**Background**
A research institute is sending a lander to Mars and wants its descent reported live. It needs a six-unit interplanetary relay CubeSat that flies alongside, hears the lander on UHF and passes the data to Earth on X band. A small spacecraft firm will build it to order, two a year, for one customer at a time. The firm has a general machine shop, sheet-metal and printing equipment, electronics assembly and a clean room. It can call on foundries, moulders, coaters, welders and circuit-board makers.

**Goals**
- Relay 8 kbit/s to a 70 m ground station from 150 million km, while still hearing the lander. Seen from the craft, lander and Earth stand roughly at right angles, with the Sun on the side away from Mars.
- Send for one hour without sunlight.
- Collect at least 15 W at Mars, where sunlight is 43% of Earth's.
- Correct its course by 45 m/s in total.
- Turn through 90 degrees within two minutes.

**Constraints**
- Dispenser: four rails, 226.3 x 100 x 366 mm overall, each at least 8.5 mm wide with edges rounded by 1 mm. Nothing may stand more than 10 mm beyond the rail planes. A pusher plate bears on the rear, and there is an access port in the left side, near the rear.
- At most 15 kg ready to fly.
- Electrically dead until it leaves the dispenser.
- Launch load of 15 g in any direction, then months in vacuum and radiation.
- Up to 50 °C in transport, fully loaded. Any propellant must be neither toxic nor flammable.
- On the bench it must stand free with everything opened. Weight may be taken off moving parts.
- Hardware cost of at most 1.5 million euros a craft, bought units included, with no tooling that only this order would pay for.

## Design

**1. 8 kbit/s across 150 million km**
The link sets the antenna. A flat reflector of 597 x 335 mm has 0.20 m². At 35.6 mm wavelength and 40% efficiency its gain is 0.4 x 4π x 0.20 / 0.0356² ≈ 790. With 4 W this leaves about 10 dB per bit at a 70 m dish with 25 K of noise. Patches over the whole end face (0.023 m²) would leave about 1 dB. A folding dish of equal area needs depth inside the craft, which the tank needs more.

The reflector is three flat panels that fold up. Each has two 0.8 mm FR4 skins with the same artwork on a 0.6 mm phenolic core, so it stays flat.

**2. Lander below, Earth ahead, Sun above**
The open reflector stands at the rear edge of the deck and looks forward, lit by a feed near the front. The UHF loop drops from the belly, and the solar cells look up. All three work at once, in one attitude.

**3. Folding into 16 mm**
The deck lies 6 mm below the rail plane, which with the allowed 10 mm gives 16 mm. The folded stack and its pads take 15.6 mm. The left panel folds over the right one, so its hinge pins stand 3.5 mm from the panel backs. Columns of silicone snubbers at the corners carry the clamping force, so the panels don't bend.

**4. 15 W at Mars**
One cell gives 2.4 V x 0.45 A = 1.08 W near Earth and 0.46 W at Mars. Eight cells on a side wall would give 3.7 W. Two wings of two panels (28 cells) give 13 W; two wings of three (42 cells) give 19.5 W. Each wing swings out, turns its cells up and unfolds. The panels are 1.2 mm FR4. Moulded carbon panels would be stiffer but need tools for two craft a year, against the cost aim.

**5. Opening once, without motors**
Everything opens once, so springs and hard stops replace motors, gears and their drivers. This also serves the cost aim. In weightlessness the springs work only against wires and friction. Their torque, from E d⁴/(64 D n) per radian, with the fold springs free at 220 degrees from stowed and the others at 180, is:

| Motion | Stowed | At the stop |
|---|---|---|
| Reflector root, two springs | 187 N mm | 93 N mm |
| Each folding panel, two springs | 18 N mm | 3 N mm |
| Feed, 113 degrees | 9 N mm | 4 N mm |
| Wing swing and wing turn, each | 23 N mm | 11 N mm |

The wing leads and catch should take about 3 N mm. Two wide coil springs push the UHF loop out with about 9 N, until four cords stop it after 82 mm. All 13 fold hinges, the feed's included, share one 2 mm pin, one spring and one arbor. A sprung pin catches each swung wing on its rebound.

**6. Letting go**
Seven ties hold the folded parts: one on the reflector, two on each wing, two on the loop. Each passes round a 3 mm sprung rod, which a burn line holds in. An 8 W heater cuts the line. The spring still gives 13 N as the rod leaves its tie, against an estimated worst drag of 9 N. A silicone ring takes the blow.

**7. 45 m/s from a flat-walled tank**
R236fa is neither toxic nor flammable and keeps as a liquid at a few bar, so the tank can be a box. It holds 1.47 litres. Two round tanks in the same space hold about 1.0 litre, enough for less than 40 m/s. With 1.78 kg aboard and 25 mN / 0.066 g/s = 379 m/s of exhaust speed, the craft gains 379 x ln(13.7/11.9) = 53 m/s.

Two ribs hold the broad walls. The end wall is 4 mm thick and 70 mm high inside; at the relief valve's 10 bar it sees 1 x 70²/(2 x 4²) = 153 MPa as a clamped strip. The side walls are as high, and the seams cross them, where welded 6061 yields at about 110 MPa. At 4 mm they would see 171 there, so the walls round the tank are 6 mm thick and see 1 x 70²/(2 x 6²) = 68 MPa. They are so over their whole length, as a lip at the seam alone would undercut the milled pockets. Liquid boils in a ring maze before it reaches the eight nozzles. Four point along the craft and four are canted 40 degrees.

**8. Turning without spending propellant**
Three wheels turn the craft; the thrusters unload them. Each stores 14.7 mN m s. With about 0.3 kg m² opened, that is 2.8 degrees a second. The 4 mN m motor brings its 2.2e-5 kg m² rotor to 6,500 rpm in 3.7 s. Two preloaded 683 bearings carry each rotor.

**9. One hour on the battery**
The radio draws up to 36 W and the rest about 8 W, so the hour takes 44 Wh. Twelve 18650 cells of 2.6 Ah hold 112 Wh. A diode at the pack blocks the charge lead, which would otherwise stay live in the dispenser. A 15.5 mm aluminium plate under the radio takes up its heat and leads it into the floor, which radiates.

**10. Shell and wiring**
Rails are 7075, hard anodised. The side walls are 2 mm beside the tank but 5.5 mm beside the avionics, where the deck is 6 mm, for shielding. The 4 W lines to the feed and the front antenna are 2.2 mm coaxial cable, thinned to 1.1 mm near the feed's hinge and the front patches; the short line to the rear antenna is 1.1 mm throughout. The UHF line lies in a loose bight that pays out with the loop.

**Making two a year**
- Milled from plate or bar: walls, deck, floor, panels, tank, radio trays, hinge leaves, release blocks. Castings would need patterns for a handful of pieces.
- Turned: pins, rods, flywheels, straight nozzles, arbors.
- Etched and routed: antennas, reflector skins, wing panels, circuit boards.
- Laser-cut: pads, shims, battery bars, and the one bent sensor bracket.
- Coiled: all springs.
- Electron-beam welded: the two tank seams, with filler shims.
- Bought: solar and battery cells, valves, pressure sensors, cameras, amplifiers, wheel motors, bearings, connectors, heaters, screws.

**Assembly and service**
1. Weld and leak-test the liquid seam. Fit the valves, weld the front seam, fit the nozzles.
2. Build wheels, attitude unit, battery and releases on the bench.
3. Bolt the propulsion module, attitude unit, battery and radio to the floor.
4. Add rear panel, sides, lower rails, legs, front panel, deck and top rails.
5. Fit wings, reflector and UHF loop from outside. Tie them down.
6. Fill through the floor. Take the legs off before loading.

A pick through a window in the wing bracket frees the catch for restowing. A plug on the right wall charges the battery and reaches the computer.

**Check against the brief**
The changes called for below aren't in the model that follows yet. Ties, wing leads, the sums still to be done and the open question of the pack's protection module hold up its release.
- Rails: met, 226.3 x 100 x 366 mm and 8.5 mm wide, with long edges and end edges rounded by 1 mm.
- 10 mm limit: hard parts reach 8.8 mm at the sides, 9.6 mm on top and 9.5 mm below, as drawn. Whether the 0.4 mm left on top covers the tolerances of three panels and six pads has to be worked out; if not, the pads must be thinner. Missed by the free loops of the wing leads, up to about 18 mm out on the left. They must be laced down and the wing's swing tried again.
- Mass: met, 13.7 kg filled.
- 8 kbit/s: to be tested. FR4 is lossy at X band, and the patches must be tuned to the laminate's measured permittivity.
- Hearing the lander while sending: to be tested.
- 15 W: met, 19.5 W by cell rating with the Sun square on. The wings don't track: about 30 degrees off, where the reflector can begin to shade them, the rating gives 19.5 x cos 30 = 16.9 W. Whether losses in the chargers and from radiation leave 15 W there isn't shown and must be calculated.
- 45 m/s: met by calculation, 53 m/s with the tank as drawn. 45 m/s takes only 11.9 x (e^(45/379) - 1) = 1.5 kg of the 1.78. Thrust to be tested.
- 90 degrees in two minutes: met by calculation, about 40 s from wheels at rest.
- One hour of sending: energy met with 2.6 Ah cells; radio temperature to be tested.
- 15 g: missed by the ties. The reflector has one, at one corner, set at 15 N. About 0.38 kg hangs on it, so the stack can lift at 4 g, and the feed, which it holds down, comes loose with it. The rear edge of the UHF loop can lift at about 6 g, and the wings at their middle ties at an estimated 7 g. The reflector needs 0.38 x 15 x 9.81 = 56 N, so it must get a second tie at its other front corner, where the deck's Sun sensor has to make room, and all ties must be tighter. The drag grows with that, so stronger release springs have to be worked out. Vibration test needed.
- Months in vacuum and radiation: to be tested.
- 50 °C: met by calculation for the tank, the rest to be tested. The liquid fills 1.33 of 1.47 litres, which leaves it room to swell: at 50 °C, with about 1.27 kg to the litre, it takes 1.78/1.27 = 1.40. When the relief valve opens, the side walls see 68 MPa at the seam, where they yield at about 110, and the end wall 153 MPa, where unwelded 6061-T6 yields at 240 or more. The welds are softer than the plate and need a proof test.
- Propellant: met, R236fa is in safety class A1, of low toxicity and not flammable.
- Dead in the dispenser: met for every load, by two rear switches and a pull pin at the access port, and for the charge lead, by its diode. Missed by the pack's protection module, which stays live; may it do so to guard the cells?
- Bench: met, with the wings' folding panels held up, as their springs can't carry them against gravity. The 124 mm legs leave over 30 mm under the open loop.
- Cost: not costed; bought units and work have to be added up against the 1.5 million euros. Springs, laminate wing panels, shared hinge parts and milling without special tools serve it.
- Other weak spots: the fold springs have little left at their stops, and nothing interlocks a wing's turn with its swing. Until the wing is clear, its corner slides on PTFE tape. The pull of the cold jumper wires must be measured against the 3 N mm, and the fold springs made stronger if it comes near. The wing's path with both root springs acting must be plotted; if it strikes anything, the yoke needs a lock.

design.py (build123d, millimetres) builds the pieces and their assembly, and ends with product, the parts list, where each made piece names the folder of its shop programs. Part 1 of 5:

FILE: design.py
"""A six-unit interplanetary relay spacecraft, stowed on its ground legs."""

import functools
import math

from build123d import *


# Chassis pieces share the bus datum: the middle of the plane under the lower rails. The nozzles look toward -y.
UP, DOWN, FORE, AFT, LEFT, RIGHT = (0, 0, 1), (0, 0, -1), (0, -1, 0), (0, 1, 0), (-1, 0, 0), (1, 0, 0)
SIDES = (-1, 1)

# Metric screws
PITCH = {1.6: 0.35, 2: 0.4, 2.5: 0.45, 3: 0.5, 5: 0.8}
CLEARANCE = {1.6: 1.8, 2: 2.2, 2.5: 2.9, 3: 3.4}
CAP_HEAD = {2: 3.8, 2.5: 4.5, 3: 5.5}
PAN_HEAD = {1.6: (3.2, 1.3), 2: (4, 1.6), 3: (5.7, 1.65)}
SUNK_HEAD = {1.6: 3.2, 2: 4.48, 2.5: 5.6, 3: 6.72}
LEAD_IN, PIN_CHAMFER, EDGE_BREAK = 0.3, 0.15, 0.2
PRESS, RUN = -0.02, 0.03  # reamers under and over size, for ISO 2338 pins

# Rails: CubeSat Design Specification, 6U
HALF_W, HALF_L, HEIGHT = 113.15, 183, 100
RAIL, RAIL_EDGE, RAIL_PITCH = 8.5, 1, 25
RAIL_X, RAIL_IN = HALF_W - RAIL / 2, HALF_W - RAIL
RAIL_SINK_D, RAIL_SINK = 5.3, 4  # for ISO 4762 M2.5: the head has more room than the shank
TOP_RAIL_L, RAIL_END_L = 316, 41
TOP_RAIL_Y, RAIL_END_Y = HALF_L - TOP_RAIL_L / 2, -HALF_L + RAIL_END_L / 2
TOP_STATIONS = [RAIL_PITCH * k for k in range(-7, 8)]
LOW_STATIONS = TOP_STATIONS[::2]
RAIL_PIN, RAIL_PIN_DEPTH, RAIL_PIN_SLOT = (2.5, 6), 3.5, 3.5  # two dowels locate each rail, one in a hole and one in a slot
TOP_RAIL_PINS, RAIL_END_PINS, LOW_RAIL_PINS = (-112.5, 162.5), (-168, -145.5), (-137.5, 137.5)

# Ground legs
LEG_H, LEG_L, LEG_T, LEG_BAR, LEG_X = 124, 215, 8, 10, 106.5
LEG_OUT_R, LEG_IN_R, LEG_SCREW_X, LEG_SCREWS_Y = 5, 8, 107.5, (-85, 0, 85)
BUS = Pos(0, 0, LEG_H)

# Side walls, deck, floor and rear panel
WALL, FLANGE, LEDGE_X, LEDGE_FROM = 2, 3.5, 97.5, -160
WALL_IN, WALL_LOW, WALL_TOP = HALF_W - WALL, RAIL, HEIGHT - RAIL
WALL_RIBS, RIB_W, RIB_H, BAY_WALL = (-87.5, -12.5, 97.5), 3, 2.5, 5.5  # thicker beside the avionics
BAY_RIM = 3  # beside the avionics the flanges are so much deeper, and the rails' screw and dowel holes stay blind
BEAD_RELIEF = (10, 3)  # length and depth of the notch in each ledge that the tank's weld bead passes
PLATE_W, PLATE_L, PLATE_T, LIP = RAIL_IN - 0.05, 182, 2.5, 1
DECK_TOP, DECK_LIP_TOP = WALL_TOP + PLATE_T, 99.5
FLOOR_LOW, FLOOR_LIP_LOW = 3, 0.5
FLOOR_TOP, BAY_Z, BAY_FROM = FLOOR_LOW + PLATE_T, RAIL, -8  # the floor is doubled under the avionics bay
BAY_CHANNEL = ((-13, 13), (-14, 69))
EDGE_SCREW_X, EDGE_STATIONS = 100.3, (-150, -75, 0, 75, 150)
EDGE_SCREWS = [(s * EDGE_SCREW_X, y) for s in SIDES for y in EDGE_STATIONS]
FRONT_SCREW_Y = -174.5
DECK_FRONT_SCREWS = [(x, FRONT_SCREW_Y) for x in (-25, 0, 25)]
FLOOR_FRONT_SCREWS = [(x, FRONT_SCREW_Y) for x in (-50, -25, 0, 50)]
FLOOR_CORNER_HOLES = [(s * EDGE_SCREW_X, FRONT_SCREW_Y) for s in SIDES]
WIRE_NOTCH, TIE_NOTCH, FLOOR_NOTCH = (38, 54), (76, 88), (10.5, 39)
FEED_WINDOW = ((-40, 40), (-140.5, -10))
REAR_FROM, REAR_SCREW_Y, REAR_FLOOR_X, END_THREAD = 170, 176, (-60, 0, 60), 6.5
REAR_SIDE_SCREWS = [(178.5, z) for z in (18, 82)]
TRACKER_POCKET = 6  # deep, round the star tracker's baffle
DECK_BAY_LOW = WALL_TOP - 3.5  # the deck is 6 thick over the avionics: this stiffens it and shields them from radiation
BAY_WASHER, PANEL_WASHER = (7, 3.2, 2), (5, 2.2, 0.8)  # glass laminate: battery and tank keep their heat from the chassis
POST_DEPTH, UPPER_POST_Z, LOWER_POST_Z = 13, 83, 29.5  # at the front of the right wall
CLAMP_Y, CLAMP_Z, CLAMP_T = (-182, -170), (9, 30), 4
CLAMP_SCREWS = [(-179, 12), (-179, 27)]
CLAMP_GRIP = 0.7  # on a lead of 0.8

# Front panel and medium-gain antenna
FRONT_W, FRONT_FACE, FRONT_BACK, STRIP_PROUD, FRONT_FLANGE = 61.3, -181.5, -177, 0.5, 5.5
CARRIER_W, CARRIER_H, CARRIER_T, CARRIER_Z = 95, 68.5, 2, 50.5
CARRIER_FACE = FRONT_FACE - 0.2
CARRIER_SCREWS = [(s * 44.5, CARRIER_Z + t * 26.5) for s in SIDES for t in SIDES]
FRONT_SCREWS = [(-56.5, 88), (19, 88), (-56.5, 11), (56.5, 11)]
LACINGS = [((-59.5, 73.5), (-59.5, 70.5)), ((-54, 79), (-51, 79)), ((-58.5, 35), (-55.5, 35)), ((53, 74), (56, 74)),
           ((-49.7, 63), (-49.7, 60)), ((-49.7, 45), (-49.7, 42)), ((44, 89.7), (44, 86.7))]
LACING_D, STRIP_SEAM = 1.5, (31, 0.8, 0.3)  # the seam's place, width and depth
SENSOR_NOTCH, SOCKET_NOTCH = (-51.8, 39.8, 67.5), (49.5, 28, 62)
PATCH_BOARD_W, PATCH_BOARD_H, THIN_BOARD, BOARD = 39, 63.5, 0.8, 1.6
PATCH_BOARD_X, PATCH_BOARD_Z = PATCH_BOARD_W / 2 + 0.05, 50
PATCH_PITCH, TRANSMIT_PATCH, RECEIVE_PATCH, PATCH_X = 25, 11.5, 13.5, 2.5
PATCH_FEED, PATCH_FORK = (-16.3, -11), -9.3
PHOTODIODE_AT = (52.5, 82)

# Propulsion module
TANK_W, TANK_H, TANK_Z, TANK_R, TANK_WALL = 205, 82, 49.5, 15, 4
TANK_SIDE = 6  # the walls that the seams cross are thicker than bulkhead and end wall; the outer valves' spot faces nick the spigot's rim, 0.8 short of the shim
TANK_LOW = TANK_Z - TANK_H / 2
MANIFOLD_FACE, MANIFOLD_BACK, PAD_H, PAD_X, PAD_Z = -171, -159, 2, 62, 16.8
PLENUM_DEPTH, TANK_SEAM, TANK_BACK = 18, -88, -18
SPIGOT, SPIGOT_PLAY = 2, 0.1  # the manifold enters the plenum, with so much play on each side: this locates it and backs its weld
FRONT_SEAM, WELD_LAND = MANIFOLD_BACK - SPIGOT, (2, 0.5)  # this seam's bead lies in a groove, so wide on each side and so deep
WELD_SHIM = 0.3  # 4047 filler in both seams: 6061 cracks if it is fused without
BACKING_RING, BACKING_SEAT, BACKING_PLAY = (2.5, 4.2), 2, 0.12  # wall and length: it lies behind the liquid seam and keeps the root's spatter out of the tank
BOILER_RINGS, BOILER_WALL, BOILER_GAP = (8, 17, 26), 2, 7  # the vaporiser: a maze round the tank valve, 120 cm2 of warm wall
TANK_FROM = MANIFOLD_BACK + PLENUM_DEPTH + TANK_WALL
TANK_RIB_X, TANK_RIB, RIB_GAP = 33, 3, (22, 6)
PAIR_X, PAIR_Z, NOZZLE_PITCH = 82, 25.7, 18.3
STRAIGHT_AT = [(s * (PAIR_X - NOZZLE_PITCH / 2), TANK_Z + t * PAIR_Z) for s in SIDES for t in SIDES]
CANTED_AT = [(s * (PAIR_X + NOZZLE_PITCH / 2), TANK_Z + t * PAIR_Z) for s in SIDES for t in SIDES]
NOZZLES_AT = STRAIGHT_AT + CANTED_AT
NOZZLE_FACE = MANIFOLD_FACE - PAD_H
NOZZLE_D, NOZZLE_FLANGE, NOZZLE_L, NOZZLE_SCREW_R = 17, 2, 9, 6
CONE_ROOT_D, CONE_TIP_D, EXIT_D, THROAT_D, PORT_D = 7.5, 5, 3.5, 0.4, 1.5  # 25 mN and 0.066 g/s from a plenum at 1.1 bar
CANT, CANT_BLOCK, CANT_EDGE_Y = 40, (6, 8.5), -1
FLANGE_HOLES = ((CLEARANCE[1.6], [(s * NOZZLE_SCREW_R, 0) for s in SIDES]), (PORT_D, [(0, s * (NOZZLE_SCREW_R + 0.3)) for s in SIDES]))
NOZZLE_SCREWS = [(x + s * NOZZLE_SCREW_R, z) for x, z in NOZZLES_AT for s in SIDES]
SEAL_BORE, SEAL_CORD, SEAL_GROOVE = 3, 1, 0.8  # squeezed 20%
PORT, PORT_NOSE, PORT_HEX, VALVE_L, FITTING_L = 5, 6, 9, 16, 8  # M5 cartridges
PORT_RING, PORT_SEAT = (7.4, 5.2), (11.5, 0.9)  # DIN 7603 A, soft metal for the weld beside it; the spot face clears the hexagon's corners, so the ring alone bears the torque
FRONT_FEET_X, FRONT_FEET_Y, REAR_FEET_X, REAR_FEET_Y, FOOT_W = (-84, -64, 64, 84), -166.5, (-70, 70), -13.5, 7
TANK_FEET = [(x, FRONT_FEET_Y) for x in FRONT_FEET_X] + [(x, REAR_FEET_Y) for x in REAR_FEET_X]
FOOT_Z = FLOOR_TOP + BAY_WASHER[2]
TANK_VALVE_AT, GAUGE_AT, RELIEF_AT, PLENUM_GAUGE_AT = (0, TANK_Z), (72, 40), (-72, 40), (-33, 62)
FILL_AT, FILL_HOLE = (0, -108), 15  # under the tank, reached through the floor and a window of the UHF loop
PORT_BOSS, BOSS_D = 3, 15
SOCKET_AT, SOCKET_FLANGE, SOCKET_SCREW_Z = (55, 45.2), (7.8, 30, 2.5), 12.25  # MIL-DTL-83513, 25 ways, it carries the valves' leads here
SOCKET_SHELL, SOCKET_POCKET = (6.9, 20.3, 5), (7.2, 20.6, 11.5)  # 6.5 are left behind the shell, for the solder cups and the wires' slack
SOCKET_BOSS = (14, 27, 6)  # in the plenum, behind the pocket: it carries the feedthrough
SOCKET_BOSS_END = MANIFOLD_BACK + SOCKET_BOSS[2]
VALVE_BOARD, VALVE_BOARD_AT, VALVE_BOARD_HOLES, VALVE_BOARD_Y = (96, 56), (-4, 52), (43, 23), -12
HEATER_STRIP = ((74, 85), (33.5, 65.5))
TANK_HEATER = (70, 30, 0.3)

# Sun sensors
SUN_W, SUN_BASE, SUN_H, SUN_TOP, SUN_BOSS, SUN_SLOPE, SUN_SCREW = 24.5, 3, 8.5, 5, 22, 25, 9.6
SUN_RECESS = (3.5, 0.6)
SUN_AT, REAR_SUN_AT, REAR_POCKET = (-64.7, 52.7), (-70, 50), 8.4
DIODE, DIODE_R, DIODE_SINK = (5, 3.2, 1), 6.8, 0.8
SHEET, SHEET_R = 1.52, 1.6
BRACKET_Z, BRACKET_FROM, BRACKET_FLAT, JOGGLE, JOGGLE_L, BRACKET_LIP = (33.2, 66), -52.5, 42.4, 45, 5.8, 4.8
BRACKET_SCREWS, BRACKET_HOLE = [(-91, 57.2), (-91, 42.2)], 2.4
BAR_SENSOR_AT, BAR_FOOT, BAR_CROWN, BAR_H, BAR_D, BAR_EAR, BAR_SCREW_X = (-73, -176), 40, 28, 6.5, 9, 1.8, 23
BAR_FACET_X, BAR_FACET, BAR_SLOPE = 6, (10, 6.4), 45  # a facet in each upper edge of the crown: place, width and length, slope

# Sprung hinges: a pin, two pairs of knuckles and a torsion spring between two beds
HINGE_PIN, KNUCKLE_R, BED, HINGE_SPAN = 2, 1.85, 2.1, 21
# The pin slips through all four knuckles, which are too thin for a press, and has a clip at each end
HINGE_PIN_L, HINGE_CLIP, HINGE_CLIP_SLOT = 24, (4, 1.5, 0.4), 0.5  # DIN 6799: outside, groove, thickness
HINGE_CLIP_Z, HINGE_NOTCH = HINGE_SPAN / 2 + 0.3, HINGE_PIN_L + 0.6
FORK, TONGUE = (8.4, 10.5), (6.2, 8.3)
# wire, mean diameter, turns, pitch, leg
FOLD_SPRING, WING_SPRING, ROOT_SPRING = (0.5, 3.7, 21.5, 0.53, 3.5), (0.6, 4.7, 11.5, 0.63, 5), (1, 7, 14.5, 1.04, 4)
# outside, bore and length of the arbors that keep the coils centred on their pins
FOLD_ARBOR, SWING_ARBOR, ROOT_ARBOR = (3, 2.1, 12.2), (4, 3.1, 8.2), (5.8, 3.1, 16.4)

# Reflectarray
PANEL_PITCH, PANEL_L, FOLD_GAP = 199, 335, 0.2
SKIN, CORE, SNUBBER, TOP_SNUBBER_T = 0.8, 0.6, (10, 9, 1.6), 1
PANEL_T, PANEL_W = 2 * SKIN + CORE, PANEL_PITCH - 2 * FOLD_GAP
MIDDLE_Z = DECK_TOP + 2 * SNUBBER[2]
INNER_Z = MIDDLE_Z + PANEL_T + 2 * SNUBBER[2]
OUTER_Z = INNER_Z + PANEL_T + SNUBBER[2]
INNER_OFFSET, OUTER_OFFSET = (INNER_Z - MIDDLE_Z - PANEL_T) / 2, (OUTER_Z - MIDDLE_Z - PANEL_T) / 2
FOLD_Y, FOLD_PLATE, FOLD_NOTCH, CLEAR_NOTCH = 95, (12, 24, 1), 4.2, (8, 27)
FOLD_SCREW_X, FOLD_SCREW_Z, NUT_PLATE = 8.5, 7, (6, 20, 1.21)
JIG_HOLE_X, JIG_HOLE = 2.4, (1.5, 1.5)  # two blind holes in each leaf, beside its screws
GRID, GRID_COUNT, WAVELENGTH, BEAM_TILT, FOCUS = (11.68, 11.89), (17, 28), 35.6, 23, (320, 35)
SNUBBER_X, REAR_SNUBBER_X, SNUBBER_Y, TOP_SNUBBER_AT = 87.5, 92, 162, (93, 159)
TIE_X, TIE_HOLE_Y, TIE_HOLE_D, TAPE = 94.5, 164, 1.6, (0.4, 1.2)
ROOT_X, ROOT_Y, ROOT_Z, ROOT_PIN, ROOT_BED, ROOT_R = 77, 172.5, 98.5, 3, 4, 3
ROOT_FORK, ROOT_TONGUE, ROOT_EAR_X, ROOT_SCREW = (10.7, 13), (8.3, 10.6), 17, (7, -13)
ROOT_EAR, ROOT_UPSTAND = 2.3, 4.2  # the root edges of the folded panels swing over the upstand
ROOT_STOP_Y, ROOT_STOP_Z, ROOT_STOP_L = 3.6, 2.4, 6  # set screws, which trim the 90 degrees
ROOT_HEEL = -1.5  # from here on a leaf's lug is deeper: above it meets its stop screw, below it takes in the plate's whole thickness
ROOT_SCREWS = [(s * ROOT_X + t * ROOT_EAR_X, REAR_SCREW_Y) for s in SIDES for t in SIDES]
BUMPER_W, BUMPER_H, BUMPER_T, BUMPER_R, BUMPER_FOOT, BUMPER_HOLE, BUMPER_PAD = 13, 14.5, 2.5, 1.5, (7.5, 1.4), (3.3, -4.5), (14.5, 11, 0.8)
SLIP_PAD, PAD_LEVEL = (*BUMPER_PAD[:2], 0.76), 9.5
FRONT_BUMPER = Pos(-13.5, -PANEL_L / 2 - BUMPER_PAD[2] - BUMPER_T - 0.1, DECK_TOP)
SIDE_BUMPER = Pos(-PANEL_W / 2 - BUMPER_PAD[2] - 0.1, -135, DECK_TOP) * Rot(0, 0, 90)

# Feed
FEED_Y, FEED_Z, FEED_W, FEED_L, FEED_SWING = -133, 93.7, 42, 86, 90 + BEAM_TILT
FEED_PLATE, FEED_BOARD_FROM = (0.9, 2.9), 6
FEED_PAD, FEED_PAD_SINK, FEED_PAD_Y, FEED_REST, FEED_REST_X = (6, 6, 2), 1.1, 78, (4, 10, 2.8), 18
FEED_PATCH, FEED_GRID, FEED_PIN_Y = (8.3, 8.9), (20, 21.9), 9  # the rows lie one guided wavelength apart
FEED_SCREWS = [(s * 45, y) for s in SIDES for y in (-10, 5)]
FEED = Pos(0, FEED_Y, FEED_Z)

# Burn-wire releases: a sprung rod along x holds a tie until a heater cuts the line that keeps the rod in
CLEVIS = ((27, 30.2), (32.8, 36))  # bears the rod on both sides of the tie and strips it off
RELEASE_LUGS, RELEASE_W, RELEASE_H, RELEASE_FLANGE, ROD_Z = ((0, 3), (12.1, 14.5), (18.5, 21), *CLEVIS), 8, 6.3, (8.8, 2.5), 3.8
RELEASE_SCREWS, RELEASE_FLOOR, HEATER_H = [(3.5, 6.5), (31.5, 6.5)], 0.7, 7.2
RELEASE_SPRING = (0.9, 6, 12, 19.5)  # wire, outside, fitted, free: 36 N, and 13 N as the rod leaves its tie, which is knotted at 15 N and drags with 9 N at worst
ROD_D, ROD_BORE, ROD_X, ROD_NOSE, ROD_TIE, STROKE = 3, 3.1, (-RELEASE_SPRING[2], 35.8), 0.4, 31.5, 6  # the nose lies 2.6 deep in the far lug
ROD_CLIP, ROD_CLIP_SLOT = (6, 2.3, 0.6), 0.7  # DIN 6799: outside, groove, thickness
ROD_CLIP_X, ROD_THREAD = RELEASE_LUGS[1][0] - ROD_CLIP[2], 3.6
ROD_BUFFER = (6, 3.2, 2.5)  # outside, bore, thickness: a silicone ring of 70 Shore A on the first lug takes the blow of the clip
# The line's bight lies in the two eyes of a plate on the rod's tail; both ends run over the heater and through the third lug's eye, and are drawn tight and clamped on the cleat
EYE_PLATE, EYE_PLATE_LOW, EYE_D, EYE_Y, LINE_Z, EYE_TOP = (6, 1.21), 0.3, 0.8, 1.3, 7, 8
GUIDE_W, GUIDE_EYE, CLEAT, CLEAT_H, CLEAT_AT, CLEAT_WASHER = 4, 1, (-6.5, -2.4), 5.5, (24, -4.4), (5, 2.2, 0.3)
COCKING_X, COCKING_D = 1.5, 1.1  # a 1 mm pin through lug and rod bears the spring while the line is rigged, and is pulled before flight
RELEASE_WINDOW = (((-22, 39), (-4.2, 4.2)), ((9.5, 29.5), (-7.8, 0)))  # in the floor or a wall: round the rod, and round the cleat and the heater's lead
ROD_Y = -175.5
GROMMET_D, GROMMET_BORE, GROMMET_LIP = 4, 2.6, (5.4, 0.6)

# Solar wings, in the wing's frame: x along it from the swing pin, z outboard
SWING_X, SWING_Y, WING_Z, WING_PIN = 117.3, -165, 50, 3
WINGS = [Location(Plane((s * SWING_X, SWING_Y, WING_Z), x_dir=AFT, z_dir=(s, 0, 0))) for s in SIDES]
WING_WALL = HALF_W - SWING_X
WING_FROM, WING_L, WING_PITCH, WING_GAP = 24, 303, 78.5, 0.25
WING_W, WING_T, WING_BACK, WING_INNER, WING_OUTER = WING_PITCH - 2 * WING_GAP, 1.2, 2.2, 1, 2.1
INNER_TRIM = 0.8  # the inner panel's free edge clears the line of the outer fold's pins
CELL, CELL_CROP, CELL_PITCH, CELL_FROM, CELL_COUNT = (39.6, 69.2, 0.3), 7, 41.5, 27.8, 7
# A leaf has an ear in the cropped corners of two cells; each ear's tapped spigot stands in a hole of the panel
WING_EAR_X, WING_EAR_R, WING_SPIGOT, WING_SPIGOT_HOLE, WING_SCREW_HEAD = 4.65, 2.6, (3.2, 1.1), 3.3, (4.6, 0.5)
WING_HINGES = [CELL_FROM + CELL_PITCH * k + 2.6 for k in (0, CELL_COUNT - 1)]
WING_PLATE, WING_NOTCH = (4.3, CELL_PITCH, 0.8), 3.8
YOKE_R, WING_BED, SWING_LUGS, YOKE_KNUCKLES = 4, 2.65, ((-18, -15), (5, 8)), ((-14.9, -12.4), (-4, 4.9))
YOKE_FACE, HOOD_END, BARREL, TURN_SHAFT, TURN_SEAT = 9, 17, (17.2, 22.7), 4, (3.5, 5.5)
KNUCKLE = YOKE_R - 0.3
CATCH_Y, CATCH_PIN, CATCH_BORE, CATCH_NOTCH, CATCH_DROP = -1.8, (2, 4), 2.1, 2.6, 1.2  # a sprung pin drops into the swung yoke and stops its rebound
CATCH_NECK, CATCH_WINDOW = (1.6, 0.6, 1.3), ((-7.4, -4.7), 1.7)  # to stow the wing again, a pick in the bracket's window pushes the pin back by its neck
CATCH_SPRING = (0.2, 1.8, 3.2, 4.8)  # wire, outside, fitted, free: 0.5 N
BRACKET_HOLES, BRACKET_SINK, FITTING_HOLES, PRONG_T = [(-8, -13), (-8, 3)], (4.2, 2.15), [(28, -15), (28, 15)], 1.9
# Two ties hold each wing: one just beyond the tips of the folded panels, and one that passes them in slots, between the fourth and the fifth cell
TIED_GAP, TIE_SLOT, WING_TAB = 4, (1.6, 12), (16, 10)
WING_TIES = (WING_FROM + WING_L + 1.6, WING_FROM + CELL_FROM + (TIED_GAP - 0.5) * CELL_PITCH)
TIP_PIN, TIP_PIN_X, TIP_PIN_DEPTH, TIP_SLOT = (2.5, 12), 339.5, 4.2, (4, 2.6)  # a dowel in the wall stands in a slot of the tab and keeps the tip from shaking sideways
GLIDE, GLIDES = (28, 19, 0.08), ((36, 31, 0), (40.5, 7.5, 90))  # PTFE on the wall, where the stack's upper corner slides with 0.6 N until it has swung clear; x, y and turn
WING_LEAD_AT, WING_SOCKET, GROUND_LEAD_AT = (12, -25), (3.4, 10), (3, -33)
# Pads in the margins round the cells, at the ends and the thirds of each edge, in all three gaps of the stack; x, y and turn
WING_PAD, WING_PAD_T, SKID_T = (10, 3.5), 1, 1.21
WING_PADS = [(x, s * y, turn) for x, y, turn in ((4.3, 15, 90), (103, 36.4, 0), (204, 36.4, 0), (300.5, 7, 90)) for s in SIDES]
GAP_PAD, GAP_PADS = (8, 1.6), [(WING_TIES[1] - WING_FROM, s * 11, 90) for s in SIDES]  # between the cells, on both sides of the middle tie

# UHF loop
UHF_W, UHF_Y, UHF_FRAME, UHF_ARM, UHF_STROKE = 196, -52, 18, 10, 82
UHF_SEAT_X, SEAT_D, SEAT_H, SEAT_CHAMFER = 45, 47.4, 4.6, 1
SEAT_FLANGE = (53, 0.6)  # each end coil is bedded in epoxy all round, between flange and spigot, so that the springs can't jump off as the cords stop the loop
UHF_Z = FLOOR_LOW - 2 * SEAT_H - BOARD
UHF_SPRING = (1.2, 50, 2 * (SEAT_H - SEAT_FLANGE[1]), 96)  # wire, outside, fitted, free; it works once, and is stowed nearly solid, at 340 N/mm2
UHF_RODS = [((21.5, -168), AFT), ((0, UHF_Y + 12 + ROD_TIE), FORE)]  # the second tie takes the springs' load, between their seats and just behind the coaxial lead
UHF_STRIP = 84.5  # the middle of the frame's inner strip
UHF_CORDS, KNOT = [(s * 74, t * UHF_STRIP) for s in SIDES for t in SIDES], (4, 3)  # each knot lies in a well of the floor
UHF_REST, UHF_RESTS = (8, 8, 2 * SEAT_H), [(s * UHF_STRIP, t * 72) for s in SIDES for t in SIDES] + [(x, -UHF_STRIP) for x in (11, 32)]
UHF_LEAD_AT, UHF_SOCKET_AT, UHF_LACING, UHF_BRIDGE = (0, UHF_Y), (10, -8), [(8, -20), (12, -20)], 54

RELEASES = [
    Pos(TIE_X - ROD_TIE, ROD_Y, DECK_TOP),
    *[wing * Pos(x, 0, WING_WALL - BAY_WALL - RELEASE_FLANGE[1]) * Rot(0, 0, turn) * Pos(-ROD_TIE, 0, 0) for wing in WINGS for x, turn in zip(WING_TIES, (0, 180))],
    *[Location(Plane((*at, FLOOR_TOP + RELEASE_FLANGE[1]), x_dir=way, z_dir=DOWN)) for at, way in UHF_RODS],
]
WING_RELEASES, UHF_RELEASES = (RELEASES[1:3], RELEASES[3:5]), RELEASES[5:]

# Attitude unit and its wheels
ADCS_W, ADCS_H, ADCS_WALL, ADCS_LID, ADCS_POST, ADCS_AT = 100, 48, 2.5, 2, 8, (-36, 120)
ADCS = Pos(*ADCS_AT, BAY_Z)
ADCS_IN, ADCS_SCREW = ADCS_W / 2 - ADCS_WALL, ADCS_W / 2 - ADCS_POST / 2
WHEEL_W, WHEEL_H, HOUSING_H, HOUSING_BORE, HOUSING_FLOOR, WHEEL_SCREW = 42, 19, 16, 40, 2.5, 17.3
FLYWHEEL_D, FLYWHEEL_Z, FLYWHEEL_WEB, FLYWHEEL_RECESS = 39.4, (2.9, 15.1), (11, 13.8), 12
MOTOR_BORE, STATOR_D, ROTOR_BORE, ROTOR_D, STATOR_Z, ROTOR_Z = 10, 19, 19.6, 24, (4, 9.5), (4.5, 11)
BEARING_BORE, BEARING_D, BEARING_W, BEARING_Z, WAVE_T = 3, 7, 3, (7, 14.5), 0.5  # 683
WHEEL_HUB, WHEEL_COLLAR, HUB_LEAD_IN = 4, (5, 0.7), 0.2
WHEEL_LEAD_R, WHEEL_LEAD_SLOT = 8.5, (3.3, 10)  # the motor's plug passes
WHEEL_AXIS_Z = ADCS_WALL + 0.5 + WHEEL_W / 2
WHEELS = [
    Location(Plane((ADCS_IN - WHEEL_H, -16.5, WHEEL_AXIS_Z), x_dir=AFT, z_dir=RIGHT)),
    Location(Plane((-16.5, WHEEL_H - ADCS_IN, WHEEL_AXIS_Z), x_dir=RIGHT, z_dir=FORE)),
    Location(Plane((-26, 17, ADCS_WALL + WHEEL_H), x_dir=RIGHT, z_dir=DOWN)),
]
WHEEL_MOUNTS = [(s * WHEEL_SCREW, s * WHEEL_SCREW, WHEEL_H) for s in SIDES]
WHEEL_COVER_SCREWS = [(s * WHEEL_SCREW, -s * WHEEL_SCREW, WHEEL_H) for s in SIDES]
TRACKER_X, TRACKER_Z, TRACKER_W, TRACKER_Y, LENS_D = 11, 22, 24, (-24, 12), 16
BAFFLE_D, BAFFLE_L, BAFFLE_STEPS = 28, 44, ((24, 12), (21, 22), (18, 34))
TRACKER_SCREWS = [(TRACKER_X, y) for y in (-16, 4)]
WHEEL_BOARD, WHEEL_BOARD_AT, WHEEL_BOARD_HOLES, LID_BOSS = (70, 62), (-10, 6), (31, 27), 2
STACK_BOARD, STACK_HOLES, STACK_BOSS, SPACER = (90, 90), (38, 38), 5, (6, 12)

# Radio and amplifiers: width, length and height of a tray, and where the stack stands
RADIO, RADIO_AT, RADIO_SLICES, AMPLIFIER, AMPLIFIER_AT = (80, 104, 11.2), (55, 48), 5, (76, 44, 16), (55, 140)
SPREADER, SPREADER_AT = (80, 166, 15.5), (55, 79)
SPREADER_SCREWS = [(SPREADER_AT[0] + s * 25, y) for s in (-1, 1) for y in (15, 80, 145)]
RADIO_Z = BAY_Z + SPREADER[2]
TRAY_WALL, TRAY_FLOOR, TRAY_BOSS, TRAY_POST, TRAY_LID, TRAY_NOTCH = 3, 3.5, 1, 9, 3.5, 44

# Battery: 3 in series by 4 in parallel
CELL_D, CELL_L, BATTERY_PITCH, BATTERY_AT = 18.4, 65, 19.5, (-56, 0)  # IEC 18650
CRADLE, CRADLE_SINK, CRADLE_SCREW_X, BUS_BAR = (82, 28, 66), 3, 19.5, (0.3, 6)
BATTERY_Z = BAY_Z + BAY_WASHER[2]
BATTERY_ROWS = [15.5 + BATTERY_PITCH * k for k in range(3)]
BATTERY_COLUMNS = [BATTERY_PITCH * (k - 1.5) for k in range(4)]
PROTECTOR, PROTECTOR_X, BAR_COVER = (40, 20, 3), -13, (69, 50, 0.13)
CHARGE_DIODE, CHARGE_DIODE_AT = (2.6, 4.3, 2.2), (7.5, 5.5)  # on the protector, next to the land of the red charge lead
CRADLES_Y = (CRADLE_SINK + CRADLE[1] / 2, CELL_L - CRADLE_SINK - CRADLE[1] / 2)

# Cameras, switches, rear antenna and interface board
CAMERA_W, CAMERA_H, CAMERA_MOUNT_H, CAMERA_LENS, CAMERA_SCREW = 22, 12, 10, 12, 8
CAMERAS = [Pos(0, 22, WALL_TOP), Pos(0, 56, FLOOR_TOP) * Rot(180, 0, 0)]
SWITCHES_AT, PLUNGER_TRAVEL = [(s * 96, 64) for s in SIDES], 1.5
JACK_AT, JACK_PIN = (165, 24), 4  # in the left wall, behind the wing, where the dispenser has its access port
REAR_BOARD, REAR_BOARD_AT, REAR_PATCH_PITCH, REAR_FEEDS = (40, 70), (68, 48), 40, 1.5
REAR_PATCHES = {"TRANSMIT": (-1, TRANSMIT_PATCH), "RECEIVE": (1, RECEIVE_PATCH)}  # below and above, as the power and the low-noise amplifier lie
LINK_BOARD, LINK_BOARD_AT, LINK_BOARD_HOLES, LINK_BOARD_X = (86, 72), (-137, 50), (39, 29), -110

# Sockets on the boards: the way that the mouth looks, its place along that edge and how far it is set back; or UP and its place on the board
POWER_PLUGS = {"battery": (RIGHT, 24), "computer": (RIGHT, 4), "radio": (RIGHT, -13), "heater": (FORE, -9), "valves": (FORE, 7), "wing": (FORE, 23),
               "attitude": (LEFT, 4), "interface": (LEFT, -18), "charge": (LEFT, 22)}
COMPUTER_PLUGS = {"power": (RIGHT, 4), "radio": (RIGHT, -13), "ground": (FORE, -9), "wide": (FORE, 23), "narrow": (FORE, 7), "sun": (LEFT, 20)}
LINK_PLUGS = {"sun": (LEFT, 20, 9), "releases": (LEFT, -20, 9), "trunk": (RIGHT, 0), "aft releases": (RIGHT, 16), "wing": (LEFT, 25, 44)}
VALVE_PLUGS = {"power": (AFT, 0), "valves": (FORE, -22), "gauge": (LEFT, -10), "heater": (LEFT, 8), "tank": (RIGHT, 0)}
WHEEL_PLUGS = {"x": (UP, (-4, 24)), "y": (UP, (-18, 24)), "z": (UP, (-18, -24)), "tracker": (UP, (-6, -24)), "power": (UP, (-26, 12))}
TRAY_PLUGS = {"harness": (AFT, 0), "host": (AFT, 16), "amplifiers": (AFT, -16), "coax": (AFT, 16), "link": (AFT, -14), "second link": (AFT, -20), "reference": (AFT, -20)}
AMPLIFIER_PLUGS = {"link": (AFT, -18), "harness": (AFT, -9), "reference": (AFT, -2), "front": (AFT, 4), "rear": (AFT, 11), "feed": (AFT, 18)}
TERMINAL_X, TERMINALS_Y = 4, (28, 23)  # a wing panel has both poles at each edge: plus at the first and at minus the second


# ---------------------------------------------------------------- features


def span(middle, size):
    return middle - size / 2, middle + size / 2


def corners(x, y):
    return [(s * x, t * y) for s in SIDES for t in SIDES]


def shifted(points, by):
    return [(u + by[0], v + by[1]) for u, v in points]


def at_x(x, points):
    return [(x, y, z) for y, z in points]


def at_y(y, points):
    return [(x, y, z) for x, z in points]


def at_z(z, points):
    return [(x, y, z) for x, y in points]


def seen(place, points):
    """Points of a placed piece, in the frame that it is placed in."""
    return [tuple((place * Pos(*p)).position) for p in points]


def toward(place, way):
    return tuple(Vector(seen(place, [way])[0]) - place.position)


def facing(points, way):
    return [Location(Plane(p, z_dir=way)) for p in points]


def across(axis, level):
    """The sketch plane across an axis: (y, z) across x, (x, z) across y, (x, y) across z."""
    return {"x": Plane.YZ.offset(level), "y": Plane.XZ.offset(-level), "z": Plane.XY.offset(level)}[axis]


def pad(sketch, axis, ends, mode=Mode.ADD):
    """Extrudes a flat sketch between two levels of an axis."""
    way = {"x": RIGHT, "y": AFT, "z": UP}[axis]
    extrude(across(axis, min(ends)) * sketch, abs(ends[1] - ends[0]), dir=way, mode=mode)


def block(x, y, z, r=0, axis="z", mode=Mode.ADD):
    """A rectangle extruded along an axis, with its corners rounded by r."""
    u, v, ends = {"x": (y, z, x), "y": (x, z, y), "z": (x, y, z)}[axis]
    width, height = abs(u[1] - u[0]), abs(v[1] - v[0])
    with BuildSketch() as outline:
        with Locations((sum(u) / 2, sum(v) / 2)):
            RectangleRounded(width, height, r) if r else Rectangle(width, height)
    pad(outline.sketch, axis, ends, mode)


def pocket(x, y, z, r=0, axis="z"):
    block(x, y, z, r, axis, Mode.SUBTRACT)


def bosses(points, way, d, height):
    with Locations(*facing(points, way)):
        Cylinder(d / 2, height, align=(Align.CENTER, Align.CENTER, Align.MIN))


def holes(points, way, d, depth):
    """Holes into the face that looks toward way."""
    with Locations(*facing(points, way)):
        Cylinder(d / 2, depth, align=(Align.CENTER, Align.CENTER, Align.MAX), mode=Mode.SUBTRACT)


def sinks(points, way, d, small):
    with Locations(*facing(points, way)):
        Cone(small / 2, d / 2, (d - small) / 2, align=(Align.CENTER, Align.CENTER, Align.MAX), mode=Mode.SUBTRACT)


def tapped(points, way, size, depth, through=False):
    holes(points, way, size, depth)
    if not through:
        holes(points, way, size - PITCH[size], depth + 2 * PITCH[size])


def countersunk(points, way, size, depth):
    holes(points, way, CLEARANCE[size], depth)
    sinks(points, way, SUNK_HEAD[size], CLEARANCE[size])


def reamed(points, way, d, depth):
    holes(points, way, d, depth)
    sinks(points, way, d + 2 * LEAD_IN, d)


def dowel_holes(points, way, d, depth):
    """Blind: the drill goes a little deeper than the reamer."""
    reamed(points, way, d, depth)
    holes(points, way, round(d - 0.2, 1), depth + 1)


def turned(profile, mode=Mode.ADD):
    """Revolves (radius, z) corners about z."""
    with BuildSketch(Plane.XZ) as half:
        Polygon(*profile, align=None)
    revolve(half.sketch, Axis.Z, mode=mode)


def release_window(release, depth):
    """Lets a release stand in a plate, with its flange against the inner face."""
    with BuildSketch(Plane(release)) as window:
        for x, y in RELEASE_WINDOW:
            with Locations((sum(x) / 2, sum(y) / 2)):
                RectangleRounded(x[1] - x[0], y[1] - y[0], 2.5)
    extrude(window.sketch, RELEASE_FLANGE[1] + depth, both=True, mode=Mode.SUBTRACT)
    countersunk(seen(release, at_z(RELEASE_FLANGE[1] + depth, RELEASE_SCREWS)), toward(release, UP), 2, depth)


# ---------------------------------------------------------------- chassis


def rail(length, stations, pins, leg_holes=()):
    with BuildPart() as bar:
        block(span(0, RAIL), span(0, length), (0, RAIL))
        fillet(bar.edges().group_by(Axis.Z)[-1] + bar.edges().filter_by(Axis.Z), RAIL_EDGE)
        screws = [(0, y, RAIL) for y in stations]
        holes(screws, UP, CLEARANCE[2.5], RAIL)
        holes(screws, UP, RAIL_SINK_D, RAIL_SINK)
        sinks(screws, UP, RAIL_SINK_D + 2 * EDGE_BREAK, RAIL_SINK_D)
        dowel_holes([(0, pins[0], 0)], DOWN, RAIL_PIN[0] + RUN, RAIL_PIN_DEPTH)
        pocket(span(0, RAIL_PIN[0] + RUN), span(pins[1], RAIL_PIN_SLOT), (0, RAIL_PIN_DEPTH), RAIL_PIN[0] / 2)
        if leg_holes:
            tapped(leg_holes, UP, 3, RAIL, through=True)
    return bar.part


def make_top_rail():
    return rail(TOP_RAIL_L, [y - TOP_RAIL_Y for y in TOP_STATIONS[2:]], [y - TOP_RAIL_Y for y in TOP_RAIL_PINS])


def make_rail_end():
    return rail(RAIL_END_L, [y - RAIL_END_Y for y in TOP_STATIONS[:2]], [y - RAIL_END_Y for y in RAIL_END_PINS])


def make_lower_rail():
    return rail(2 * HALF_L, LOW_STATIONS, LOW_RAIL_PINS, [(RAIL_X - LEG_SCREW_X, y, RAIL) for y in LEG_SCREWS_Y])


def make_leg():
    """Ground handling loop; its top bar lies under a lower rail."""
    with BuildPart() as leg:
        block(span(0, LEG_T), span(0, LEG_L), (-LEG_H, 0), LEG_OUT_R, "x")
        pocket(span(0, LEG_T), span(0, LEG_L - 2 * LEG_BAR), (LEG_BAR - LEG_H, -LEG_BAR), LEG_IN_R, "x")
        chamfer(leg.edges().group_by(Axis.X)[0] + leg.edges().group_by(Axis.X)[-1], LEAD_IN)
        holes([(LEG_SCREW_X - LEG_X, y, 0) for y in LEG_SCREWS_Y], UP, CLEARANCE[3], LEG_BAR)
    return leg.part

def side_wall(side):
    """A web between two flanges, which carry the rails outside and the deck and floor on their ledges."""
    def x(*sizes):
        return tuple(side * size for size in sizes)

    out, inward, which = (side, 0, 0), (-side, 0, 0), SIDES.index(side)
    bay = (WALL_LOW + FLANGE, WALL_TOP - FLANGE)
    with BuildPart() as wall:
        block(x(RAIL_IN, HALF_W), (-HALF_L, HALF_L), (WALL_LOW, WALL_TOP))
        for z in ((WALL_LOW, bay[0]), (bay[1], WALL_TOP)):
            block(x(LEDGE_X, RAIL_IN), (LEDGE_FROM, REAR_FROM - 0.5), z)
            pocket(x(LEDGE_X, LEDGE_X + BEAD_RELIEF[1]), span(TANK_SEAM, BEAD_RELIEF[0]), z)
        front = -HALF_L - 10 if side < 0 else POST_DEPTH - HALF_L
        pocket(x(RAIL_IN, WALL_IN - RIB_H), (front, WALL_RIBS[1] - RIB_W / 2), bay, 4, "x")
        ribs = [front - RIB_W / 2, *WALL_RIBS, REAR_FROM + RIB_W / 2]
        for start, end in zip(ribs, ribs[1:]):
            web, rim = (WALL, 0) if start < WALL_RIBS[1] else (BAY_WALL, BAY_RIM)
            pocket(x(RAIL_IN, HALF_W - web), (start + RIB_W / 2, end - RIB_W / 2), (bay[0] + rim, bay[1] - rim), 4, "x")
        if side > 0:
            pocket(x(RAIL_IN, HALF_W), (-HALF_L - 5, 2 - HALF_L), (LOWER_POST_Z, UPPER_POST_Z), 2, "x")
            pocket(x(RAIL_IN, WALL_IN), (6.5 - HALF_L, 20 - HALF_L), (LOWER_POST_Z, UPPER_POST_Z), 2.5, "x")
            pocket(x(RAIL_IN + 3, HALF_W), (-HALF_L - 5, 4 - HALF_L), (15, 24), 2, "x")
            tapped(at_x(HALF_W, CLAMP_SCREWS), out, 2, RAIL, through=True)
            holes(seen(WINGS[which], at_z(WING_WALL, [GROUND_LEAD_AT])), out, GROMMET_D, WALL)
        else:
            posts = at_x(LINK_BOARD_X, shifted(corners(*LINK_BOARD_HOLES), LINK_BOARD_AT))
            bosses(posts, out, 5.5, WALL_IN + LINK_BOARD_X)
            tapped(posts, inward, 2, HALF_W + LINK_BOARD_X, through=True)
            tapped(at_x(-HALF_W, [JACK_AT]), out, 5, BAY_WALL, through=True)
        tapped([(side * RAIL_X, y, WALL_TOP) for y in TOP_STATIONS], UP, 2.5, 4.5)
        tapped([(side * RAIL_X, y, WALL_LOW) for y in LOW_STATIONS], DOWN, 2.5, 4.5)
        dowel_holes([(side * RAIL_X, y, WALL_TOP) for y in TOP_RAIL_PINS + RAIL_END_PINS], UP, RAIL_PIN[0] + PRESS, RAIL_PIN[1] / 2)
        dowel_holes([(side * RAIL_X, y, WALL_LOW) for y in LOW_RAIL_PINS], DOWN, RAIL_PIN[0] + PRESS, RAIL_PIN[1] / 2)
        tapped([(side * EDGE_SCREW_X, y, WALL_TOP) for y in EDGE_STATIONS], UP, 2.5, FLANGE, through=True)
        tapped([(side * EDGE_SCREW_X, y, WALL_LOW) for y in EDGE_STATIONS], DOWN, 2.5, FLANGE, through=True)
        countersunk(at_x(side * HALF_W, REAR_SIDE_SCREWS), out, 2.5, RAIL)
        tapped(seen(WINGS[which], at_z(WING_WALL, BRACKET_HOLES)), out, 2, WALL, through=True)
        for release in WING_RELEASES[which]:
            release_window(release, BAY_WALL)
        dowel_holes(seen(WINGS[which], [(TIP_PIN_X, 0, WING_WALL)]), out, TIP_PIN[0] + PRESS, TIP_PIN_DEPTH)
        _, y, z = seen(WINGS[which], at_z(0, [WING_LEAD_AT]))[0]
        pocket(x(WALL_IN, HALF_W), span(y, WING_SOCKET[0]), span(z, WING_SOCKET[1]), 1.6, "x")
    return wall.part


def make_left_wall():
    return side_wall(-1)


def make_right_wall():
    return side_wall(1)


def make_deck():
    thickness = (WALL_TOP, DECK_TOP)
    with BuildPart() as deck:
        block((-PLATE_W, PLATE_W), (-PLATE_L, PLATE_L), thickness)
        block(span(0, 2 * LEDGE_X - 1), (BAY_FROM, REAR_FROM - 0.5), (DECK_BAY_LOW, WALL_TOP), 6)
        pocket(span(0, CAMERA_W + 6), span(CAMERAS[0].position.Y, CAMERA_W + 6), (DECK_BAY_LOW, WALL_TOP), 4)
        for s in SIDES:
            block((s * PLATE_W, s * (PLATE_W - LIP)), (-PLATE_L, PLATE_L), (DECK_TOP, DECK_LIP_TOP))
        pocket(*FEED_WINDOW, thickness, 4)
        pocket(WIRE_NOTCH, (-PLATE_L - 5, -175), thickness, 2.5)
        pocket(TIE_NOTCH, (-PLATE_L - 5, -179.5), thickness, 2.5)
        countersunk(at_z(DECK_TOP, EDGE_SCREWS), UP, 2.5, PLATE_T)
        holes(at_z(DECK_TOP, DECK_FRONT_SCREWS + ROOT_SCREWS), UP, CLEARANCE[2.5], PLATE_T)
        tapped(at_z(DECK_TOP, shifted(FEED_SCREWS, (0, FEED_Y))), UP, 2.5, PLATE_T, through=True)
        small = at_z(DECK_TOP, shifted([(s * BAR_SCREW_X, 0) for s in SIDES], BAR_SENSOR_AT))
        for bumper in (FRONT_BUMPER, SIDE_BUMPER):
            small += seen(bumper, [(s * BUMPER_HOLE[0], BUMPER_HOLE[1], 0) for s in SIDES])
        tapped(small, UP, 2, PLATE_T, through=True)
        countersunk(seen(RELEASES[0], at_z(-PLATE_T, RELEASE_SCREWS)), DOWN, 2, PLATE_T)
        holes(seen(CAMERAS[0], [(0, 0, PLATE_T)]), UP, CAMERA_LENS + 0.5, PLATE_T)
        countersunk(seen(CAMERAS[0], [(s * CAMERA_SCREW, s * CAMERA_SCREW, PLATE_T) for s in SIDES]), UP, 2, PLATE_T)
    return deck.part


def stack_screws(tray, at):
    return shifted(corners((tray[0] - TRAY_POST) / 2, (tray[1] - TRAY_POST) / 2), at)


ADCS_SCREWS = shifted(corners(ADCS_SCREW, ADCS_SCREW), ADCS_AT)
CRADLE_SCREWS = shifted([(s * CRADLE_SCREW_X, y) for s in SIDES for y in CRADLES_Y], BATTERY_AT)
BAY_SCREWS = ADCS_SCREWS + CRADLE_SCREWS + SPREADER_SCREWS
UHF_SEATS = [(s * UHF_SEAT_X, UHF_Y) for s in SIDES]


def make_floor():
    """The radio's radiator."""
    whole, deep = (FLOOR_LOW, BAY_Z), BAY_Z - FLOOR_LOW
    with BuildPart() as floor:
        block((-PLATE_W, PLATE_W), (-PLATE_L, PLATE_L), whole)
        pocket((-LEDGE_X, LEDGE_X), (-PLATE_L - 10, BAY_FROM), (FLOOR_TOP, BAY_Z), 6)
        pocket((-PLATE_W, PLATE_W), (-PLATE_L, LEDGE_FROM), (FLOOR_TOP, BAY_Z))
        pocket(*BAY_CHANNEL, (FLOOR_TOP, BAY_Z), 1.6)
        for s in SIDES:
            block((s * PLATE_W, s * (PLATE_W - LIP)), (-PLATE_L, PLATE_L), (FLOOR_LIP_LOW, FLOOR_LOW))
        pocket(FLOOR_NOTCH, (-PLATE_L - 5, -174), whole, 2.5)
        for release in UHF_RELEASES:
            release_window(release, PLATE_T)
        countersunk(at_z(FLOOR_TOP, FLOOR_CORNER_HOLES), UP, 2, PLATE_T)
        countersunk(at_z(FLOOR_LOW, EDGE_SCREWS + [(x, REAR_SCREW_Y) for x in REAR_FLOOR_X]), DOWN, 2.5, deep)
        holes(at_z(FLOOR_LOW, FLOOR_FRONT_SCREWS), DOWN, CLEARANCE[2.5], PLATE_T)
        countersunk(at_z(FLOOR_LOW, TANK_FEET + BAY_SCREWS), DOWN, 3, deep)
        countersunk(at_z(FLOOR_TOP, UHF_SEATS), UP, 3, PLATE_T)
        holes(at_z(FLOOR_LOW, shifted(UHF_CORDS, (0, UHF_Y))), DOWN, 1.5, deep)
        holes(at_z(BAY_Z, shifted(UHF_CORDS, (0, UHF_Y))), UP, *KNOT)
        holes(at_z(FLOOR_LOW, [UHF_LEAD_AT]), DOWN, GROMMET_D, PLATE_T)
        holes(at_z(FLOOR_LOW, [FILL_AT]), DOWN, FILL_HOLE, PLATE_T)
        holes(seen(CAMERAS[1], [(0, 0, PLATE_T)]), DOWN, CAMERA_LENS + 0.5, PLATE_T)
        countersunk(seen(CAMERAS[1], [(s * CAMERA_SCREW, s * CAMERA_SCREW, PLATE_T) for s in SIDES]), DOWN, 2, PLATE_T)
    return floor.part


def make_rear_panel():
    tracker = (ADCS_AT[0] + TRACKER_X, BAY_Z + TRACKER_Z)
    thick = PLATE_L - REAR_FROM
    with BuildPart() as panel:
        block((-PLATE_W, PLATE_W), (REAR_FROM, PLATE_L), (BAY_Z, WALL_TOP))
        pocket(span(tracker[0], 38), (PLATE_L - TRACKER_POCKET, PLATE_L), span(tracker[1], 36), 4, "y")
        pocket(span(REAR_SUN_AT[0], 36), (PLATE_L - REAR_POCKET, PLATE_L), (19, 81), 4, "y")
        pocket((-44, 40), (PLATE_L - 2, PLATE_L), (54, 85), 4, "y")
        pocket((0, 40), (PLATE_L - 2, PLATE_L), (15, 70), 4, "y")
        pocket(span(REAR_BOARD_AT[0], REAR_BOARD[0] + 4), (PLATE_L - 1.5, PLATE_L), span(REAR_BOARD_AT[1], REAR_BOARD[1] + 4), 4, "y")
        holes(at_y(PLATE_L, [tracker]), AFT, BAFFLE_D + 1, thick)
        holes(at_y(PLATE_L, [REAR_BOARD_AT, (REAR_SUN_AT[0], REAR_SUN_AT[1] + 20)]), AFT, 6, thick)
        tapped(at_y(PLATE_L - REAR_POCKET, shifted(corners(SUN_SCREW, SUN_SCREW), REAR_SUN_AT)), AFT, 2, thick - REAR_POCKET, through=True)
        tapped(at_y(PLATE_L, SWITCHES_AT), AFT, 5, thick, through=True)
        tapped(at_z(WALL_TOP, ROOT_SCREWS), UP, 2.5, 6)
        tapped([(x, REAR_SCREW_Y, BAY_Z) for x in REAR_FLOOR_X], DOWN, 2.5, 5.5)
        for s in SIDES:
            tapped(at_x(s * PLATE_W, REAR_SIDE_SCREWS), (s, 0, 0), 2.5, END_THREAD)
    return panel.part


def make_front_panel():
    face, height = FRONT_FACE - STRIP_PROUD, (FLOOR_TOP, WALL_TOP)
    seat, depth = CARRIER_FACE + CARRIER_T, (face, MANIFOLD_FACE - PANEL_WASHER[2])
    with BuildPart() as panel:
        block((-FRONT_W, FRONT_W), depth, height)
        pocket((-FRONT_W, FRONT_W), (FRONT_BACK, MANIFOLD_FACE), (FLOOR_TOP + FRONT_FLANGE + 2.5, WALL_TOP - FRONT_FLANGE))
        pocket((-FRONT_W, FRONT_W), (face, FRONT_FACE), span(CARRIER_Z, CARRIER_H + 0.4))
        pocket(span(0, CARRIER_W + 0.4), (face, seat), span(CARRIER_Z, CARRIER_H + 0.4), 2, "y")
        pocket((-39, 39), depth, (24, 77), 4, "y")
        pocket((-FRONT_W - 5, SENSOR_NOTCH[0]), depth, SENSOR_NOTCH[1:], 2, "y")
        pocket((SOCKET_NOTCH[0], FRONT_W + 5), depth, SOCKET_NOTCH[1:], 2, "y")
        pocket(FLOOR_NOTCH, depth, (0, 10.2), 2, "y")
        pocket(WIRE_NOTCH, (FRONT_BACK - 2, MANIFOLD_FACE + 5), (WALL_TOP - FRONT_FLANGE, WALL_TOP), 2.5)
        pocket((FLOOR_NOTCH[1] - 9, FLOOR_NOTCH[1]), (FRONT_BACK, MANIFOLD_FACE + 5), (FLOOR_TOP, 14), 2.5)
        tapped(at_y(seat, CARRIER_SCREWS), FORE, 2, FRONT_BACK - seat, through=True)
        countersunk(at_y(face, FRONT_SCREWS), FORE, 2, MANIFOLD_FACE - face)
        holes(at_y(face, [at for pair in LACINGS for at in pair]), FORE, LACING_D, FRONT_BACK - face)
        pocket(span(*STRIP_SEAM[:2]), (face, face + STRIP_SEAM[2]), (CARRIER_Z, WALL_TOP))
        tapped([(x, y, WALL_TOP) for x, y in DECK_FRONT_SCREWS], UP, 2.5, FRONT_FLANGE, through=True)
        tapped([(x, y, FLOOR_TOP) for x, y in FLOOR_FRONT_SCREWS], DOWN, 2.5, 4.5)
    return panel.part


def make_antenna_carrier():
    with BuildPart() as carrier:
        block(span(0, CARRIER_W), span(0, CARRIER_H), (0, CARRIER_T), 2)
        countersunk(at_z(CARRIER_T, shifted(CARRIER_SCREWS, (0, -CARRIER_Z))), UP, 2, CARRIER_T)
        feeds = [(s * PATCH_BOARD_X + PATCH_FEED[0], PATCH_BOARD_Z - CARRIER_Z + PATCH_FEED[1]) for s in SIDES]
        holes(at_z(CARRIER_T, feeds), UP, 4, CARRIER_T)
    return carrier.part


def make_harness_clamp():
    """Grips the wing plug's two leads against the wall."""
    with BuildPart() as clamp:
        block((0, CLAMP_T), CLAMP_Y, CLAMP_Z, 1.5, "x")
        pocket((0, CLAMP_GRIP), (CLAMP_Y[1] - 6.5, CLAMP_Y[1] + 5), (CLAMP_Z[1] - 8, CLAMP_Z[1] + 5), 1.6, "x")
        holes(at_x(CLAMP_T, CLAMP_SCREWS), RIGHT, CLEARANCE[2], CLAMP_T)
    return clamp.part


# ---------------------------------------------------------------- propulsion


def tank_outline(y, inset=0, mode=Mode.ADD):
    block(span(0, TANK_W - 2 * inset), y, span(TANK_Z, TANK_H - 2 * inset), TANK_R - inset, "y", mode)


def tank_cells(y, mode, shy=0):
    """The three cells of the tank, 1.47 litres, and the gaps in its ribs at the seam. The middle one's floor is thicker, for the fill valve's thread."""
    side, (low, high) = TANK_W / 2 - TANK_SIDE - shy, span(TANK_Z, TANK_H - 2 * (TANK_SIDE + shy))
    rib = span(TANK_RIB_X, TANK_RIB + 2 * shy)
    for x, floor in (((-side, -rib[1]), low), ((-rib[0], rib[0]), low + TANK_WALL + PORT_BOSS - TANK_SIDE), ((rib[1], side), low)):
        block(x, y, (floor, high), TANK_R - TANK_SIDE - shy, "y", mode)
    block((-TANK_RIB_X - 10, TANK_RIB_X + 10), span(TANK_SEAM, 2 * (RIB_GAP[1] - shy)), span(TANK_Z, RIB_GAP[0] - 2 * shy), mode=mode)


def ports(points, way, depth, through=True):
    """A cartridge's thread, with the seat of its sealing ring."""
    tapped(points, way, PORT, depth, through)
    holes(points, way, *PORT_SEAT)


def make_manifold():
    """The module's front wall: nozzles outside, their valves inside, in the plenum."""
    thick = MANIFOLD_BACK - NOZZLE_FACE
    with BuildPart() as manifold:
        tank_outline((NOZZLE_FACE, FRONT_SEAM - WELD_LAND[0]))
        tank_outline((FRONT_SEAM - WELD_LAND[0], FRONT_SEAM), WELD_LAND[1])
        tank_outline((FRONT_SEAM, MANIFOLD_BACK), TANK_SIDE + SPIGOT_PLAY)
        block(span(SOCKET_AT[0], SOCKET_BOSS[0]), (MANIFOLD_BACK, SOCKET_BOSS_END), span(SOCKET_AT[1], SOCKET_BOSS[1]), 4, "y")
        pocket((-PAD_X, PAD_X), (NOZZLE_FACE, MANIFOLD_FACE), (0, HEIGHT))
        pocket(span(0, TANK_W), (NOZZLE_FACE, MANIFOLD_FACE), span(TANK_Z, 2 * PAD_Z))
        for x in FRONT_FEET_X:
            block(span(x, FOOT_W), span(FRONT_FEET_Y, FOOT_W), (FOOT_Z, TANK_LOW + 1))
        pocket(span(SOCKET_AT[0], SOCKET_POCKET[0]), (MANIFOLD_FACE, MANIFOLD_FACE + SOCKET_POCKET[2]), span(SOCKET_AT[1], SOCKET_POCKET[1]), 1.6, "y")
        ports(at_y(SOCKET_BOSS_END, [SOCKET_AT]), AFT, SOCKET_BOSS_END - MANIFOLD_FACE - SOCKET_POCKET[2])
        holes(at_y(NOZZLE_FACE, NOZZLES_AT), FORE, PORT_D, thick)
        holes(at_y(NOZZLE_FACE, NOZZLES_AT), FORE, SEAL_BORE + 2 * SEAL_CORD, SEAL_GROOVE)
        ports(at_y(MANIFOLD_BACK, NOZZLES_AT), AFT, PORT_NOSE + 1.5, through=False)
        ports(at_y(MANIFOLD_FACE, [PLENUM_GAUGE_AT]), FORE, MANIFOLD_BACK - MANIFOLD_FACE)
        tapped(at_y(NOZZLE_FACE, NOZZLE_SCREWS), FORE, 1.6, 3.8)
        sensor = shifted(corners(SUN_SCREW, SUN_SCREW), SUN_AT)
        socket = shifted([(0, s * SOCKET_SCREW_Z) for s in SIDES], SOCKET_AT)
        tapped(at_y(MANIFOLD_FACE, FRONT_SCREWS + BRACKET_SCREWS + sensor + socket), FORE, 2, 5.8)
        tapped([(x, FRONT_FEET_Y, FOOT_Z) for x in FRONT_FEET_X], DOWN, 3, 6.5)
    return manifold.part
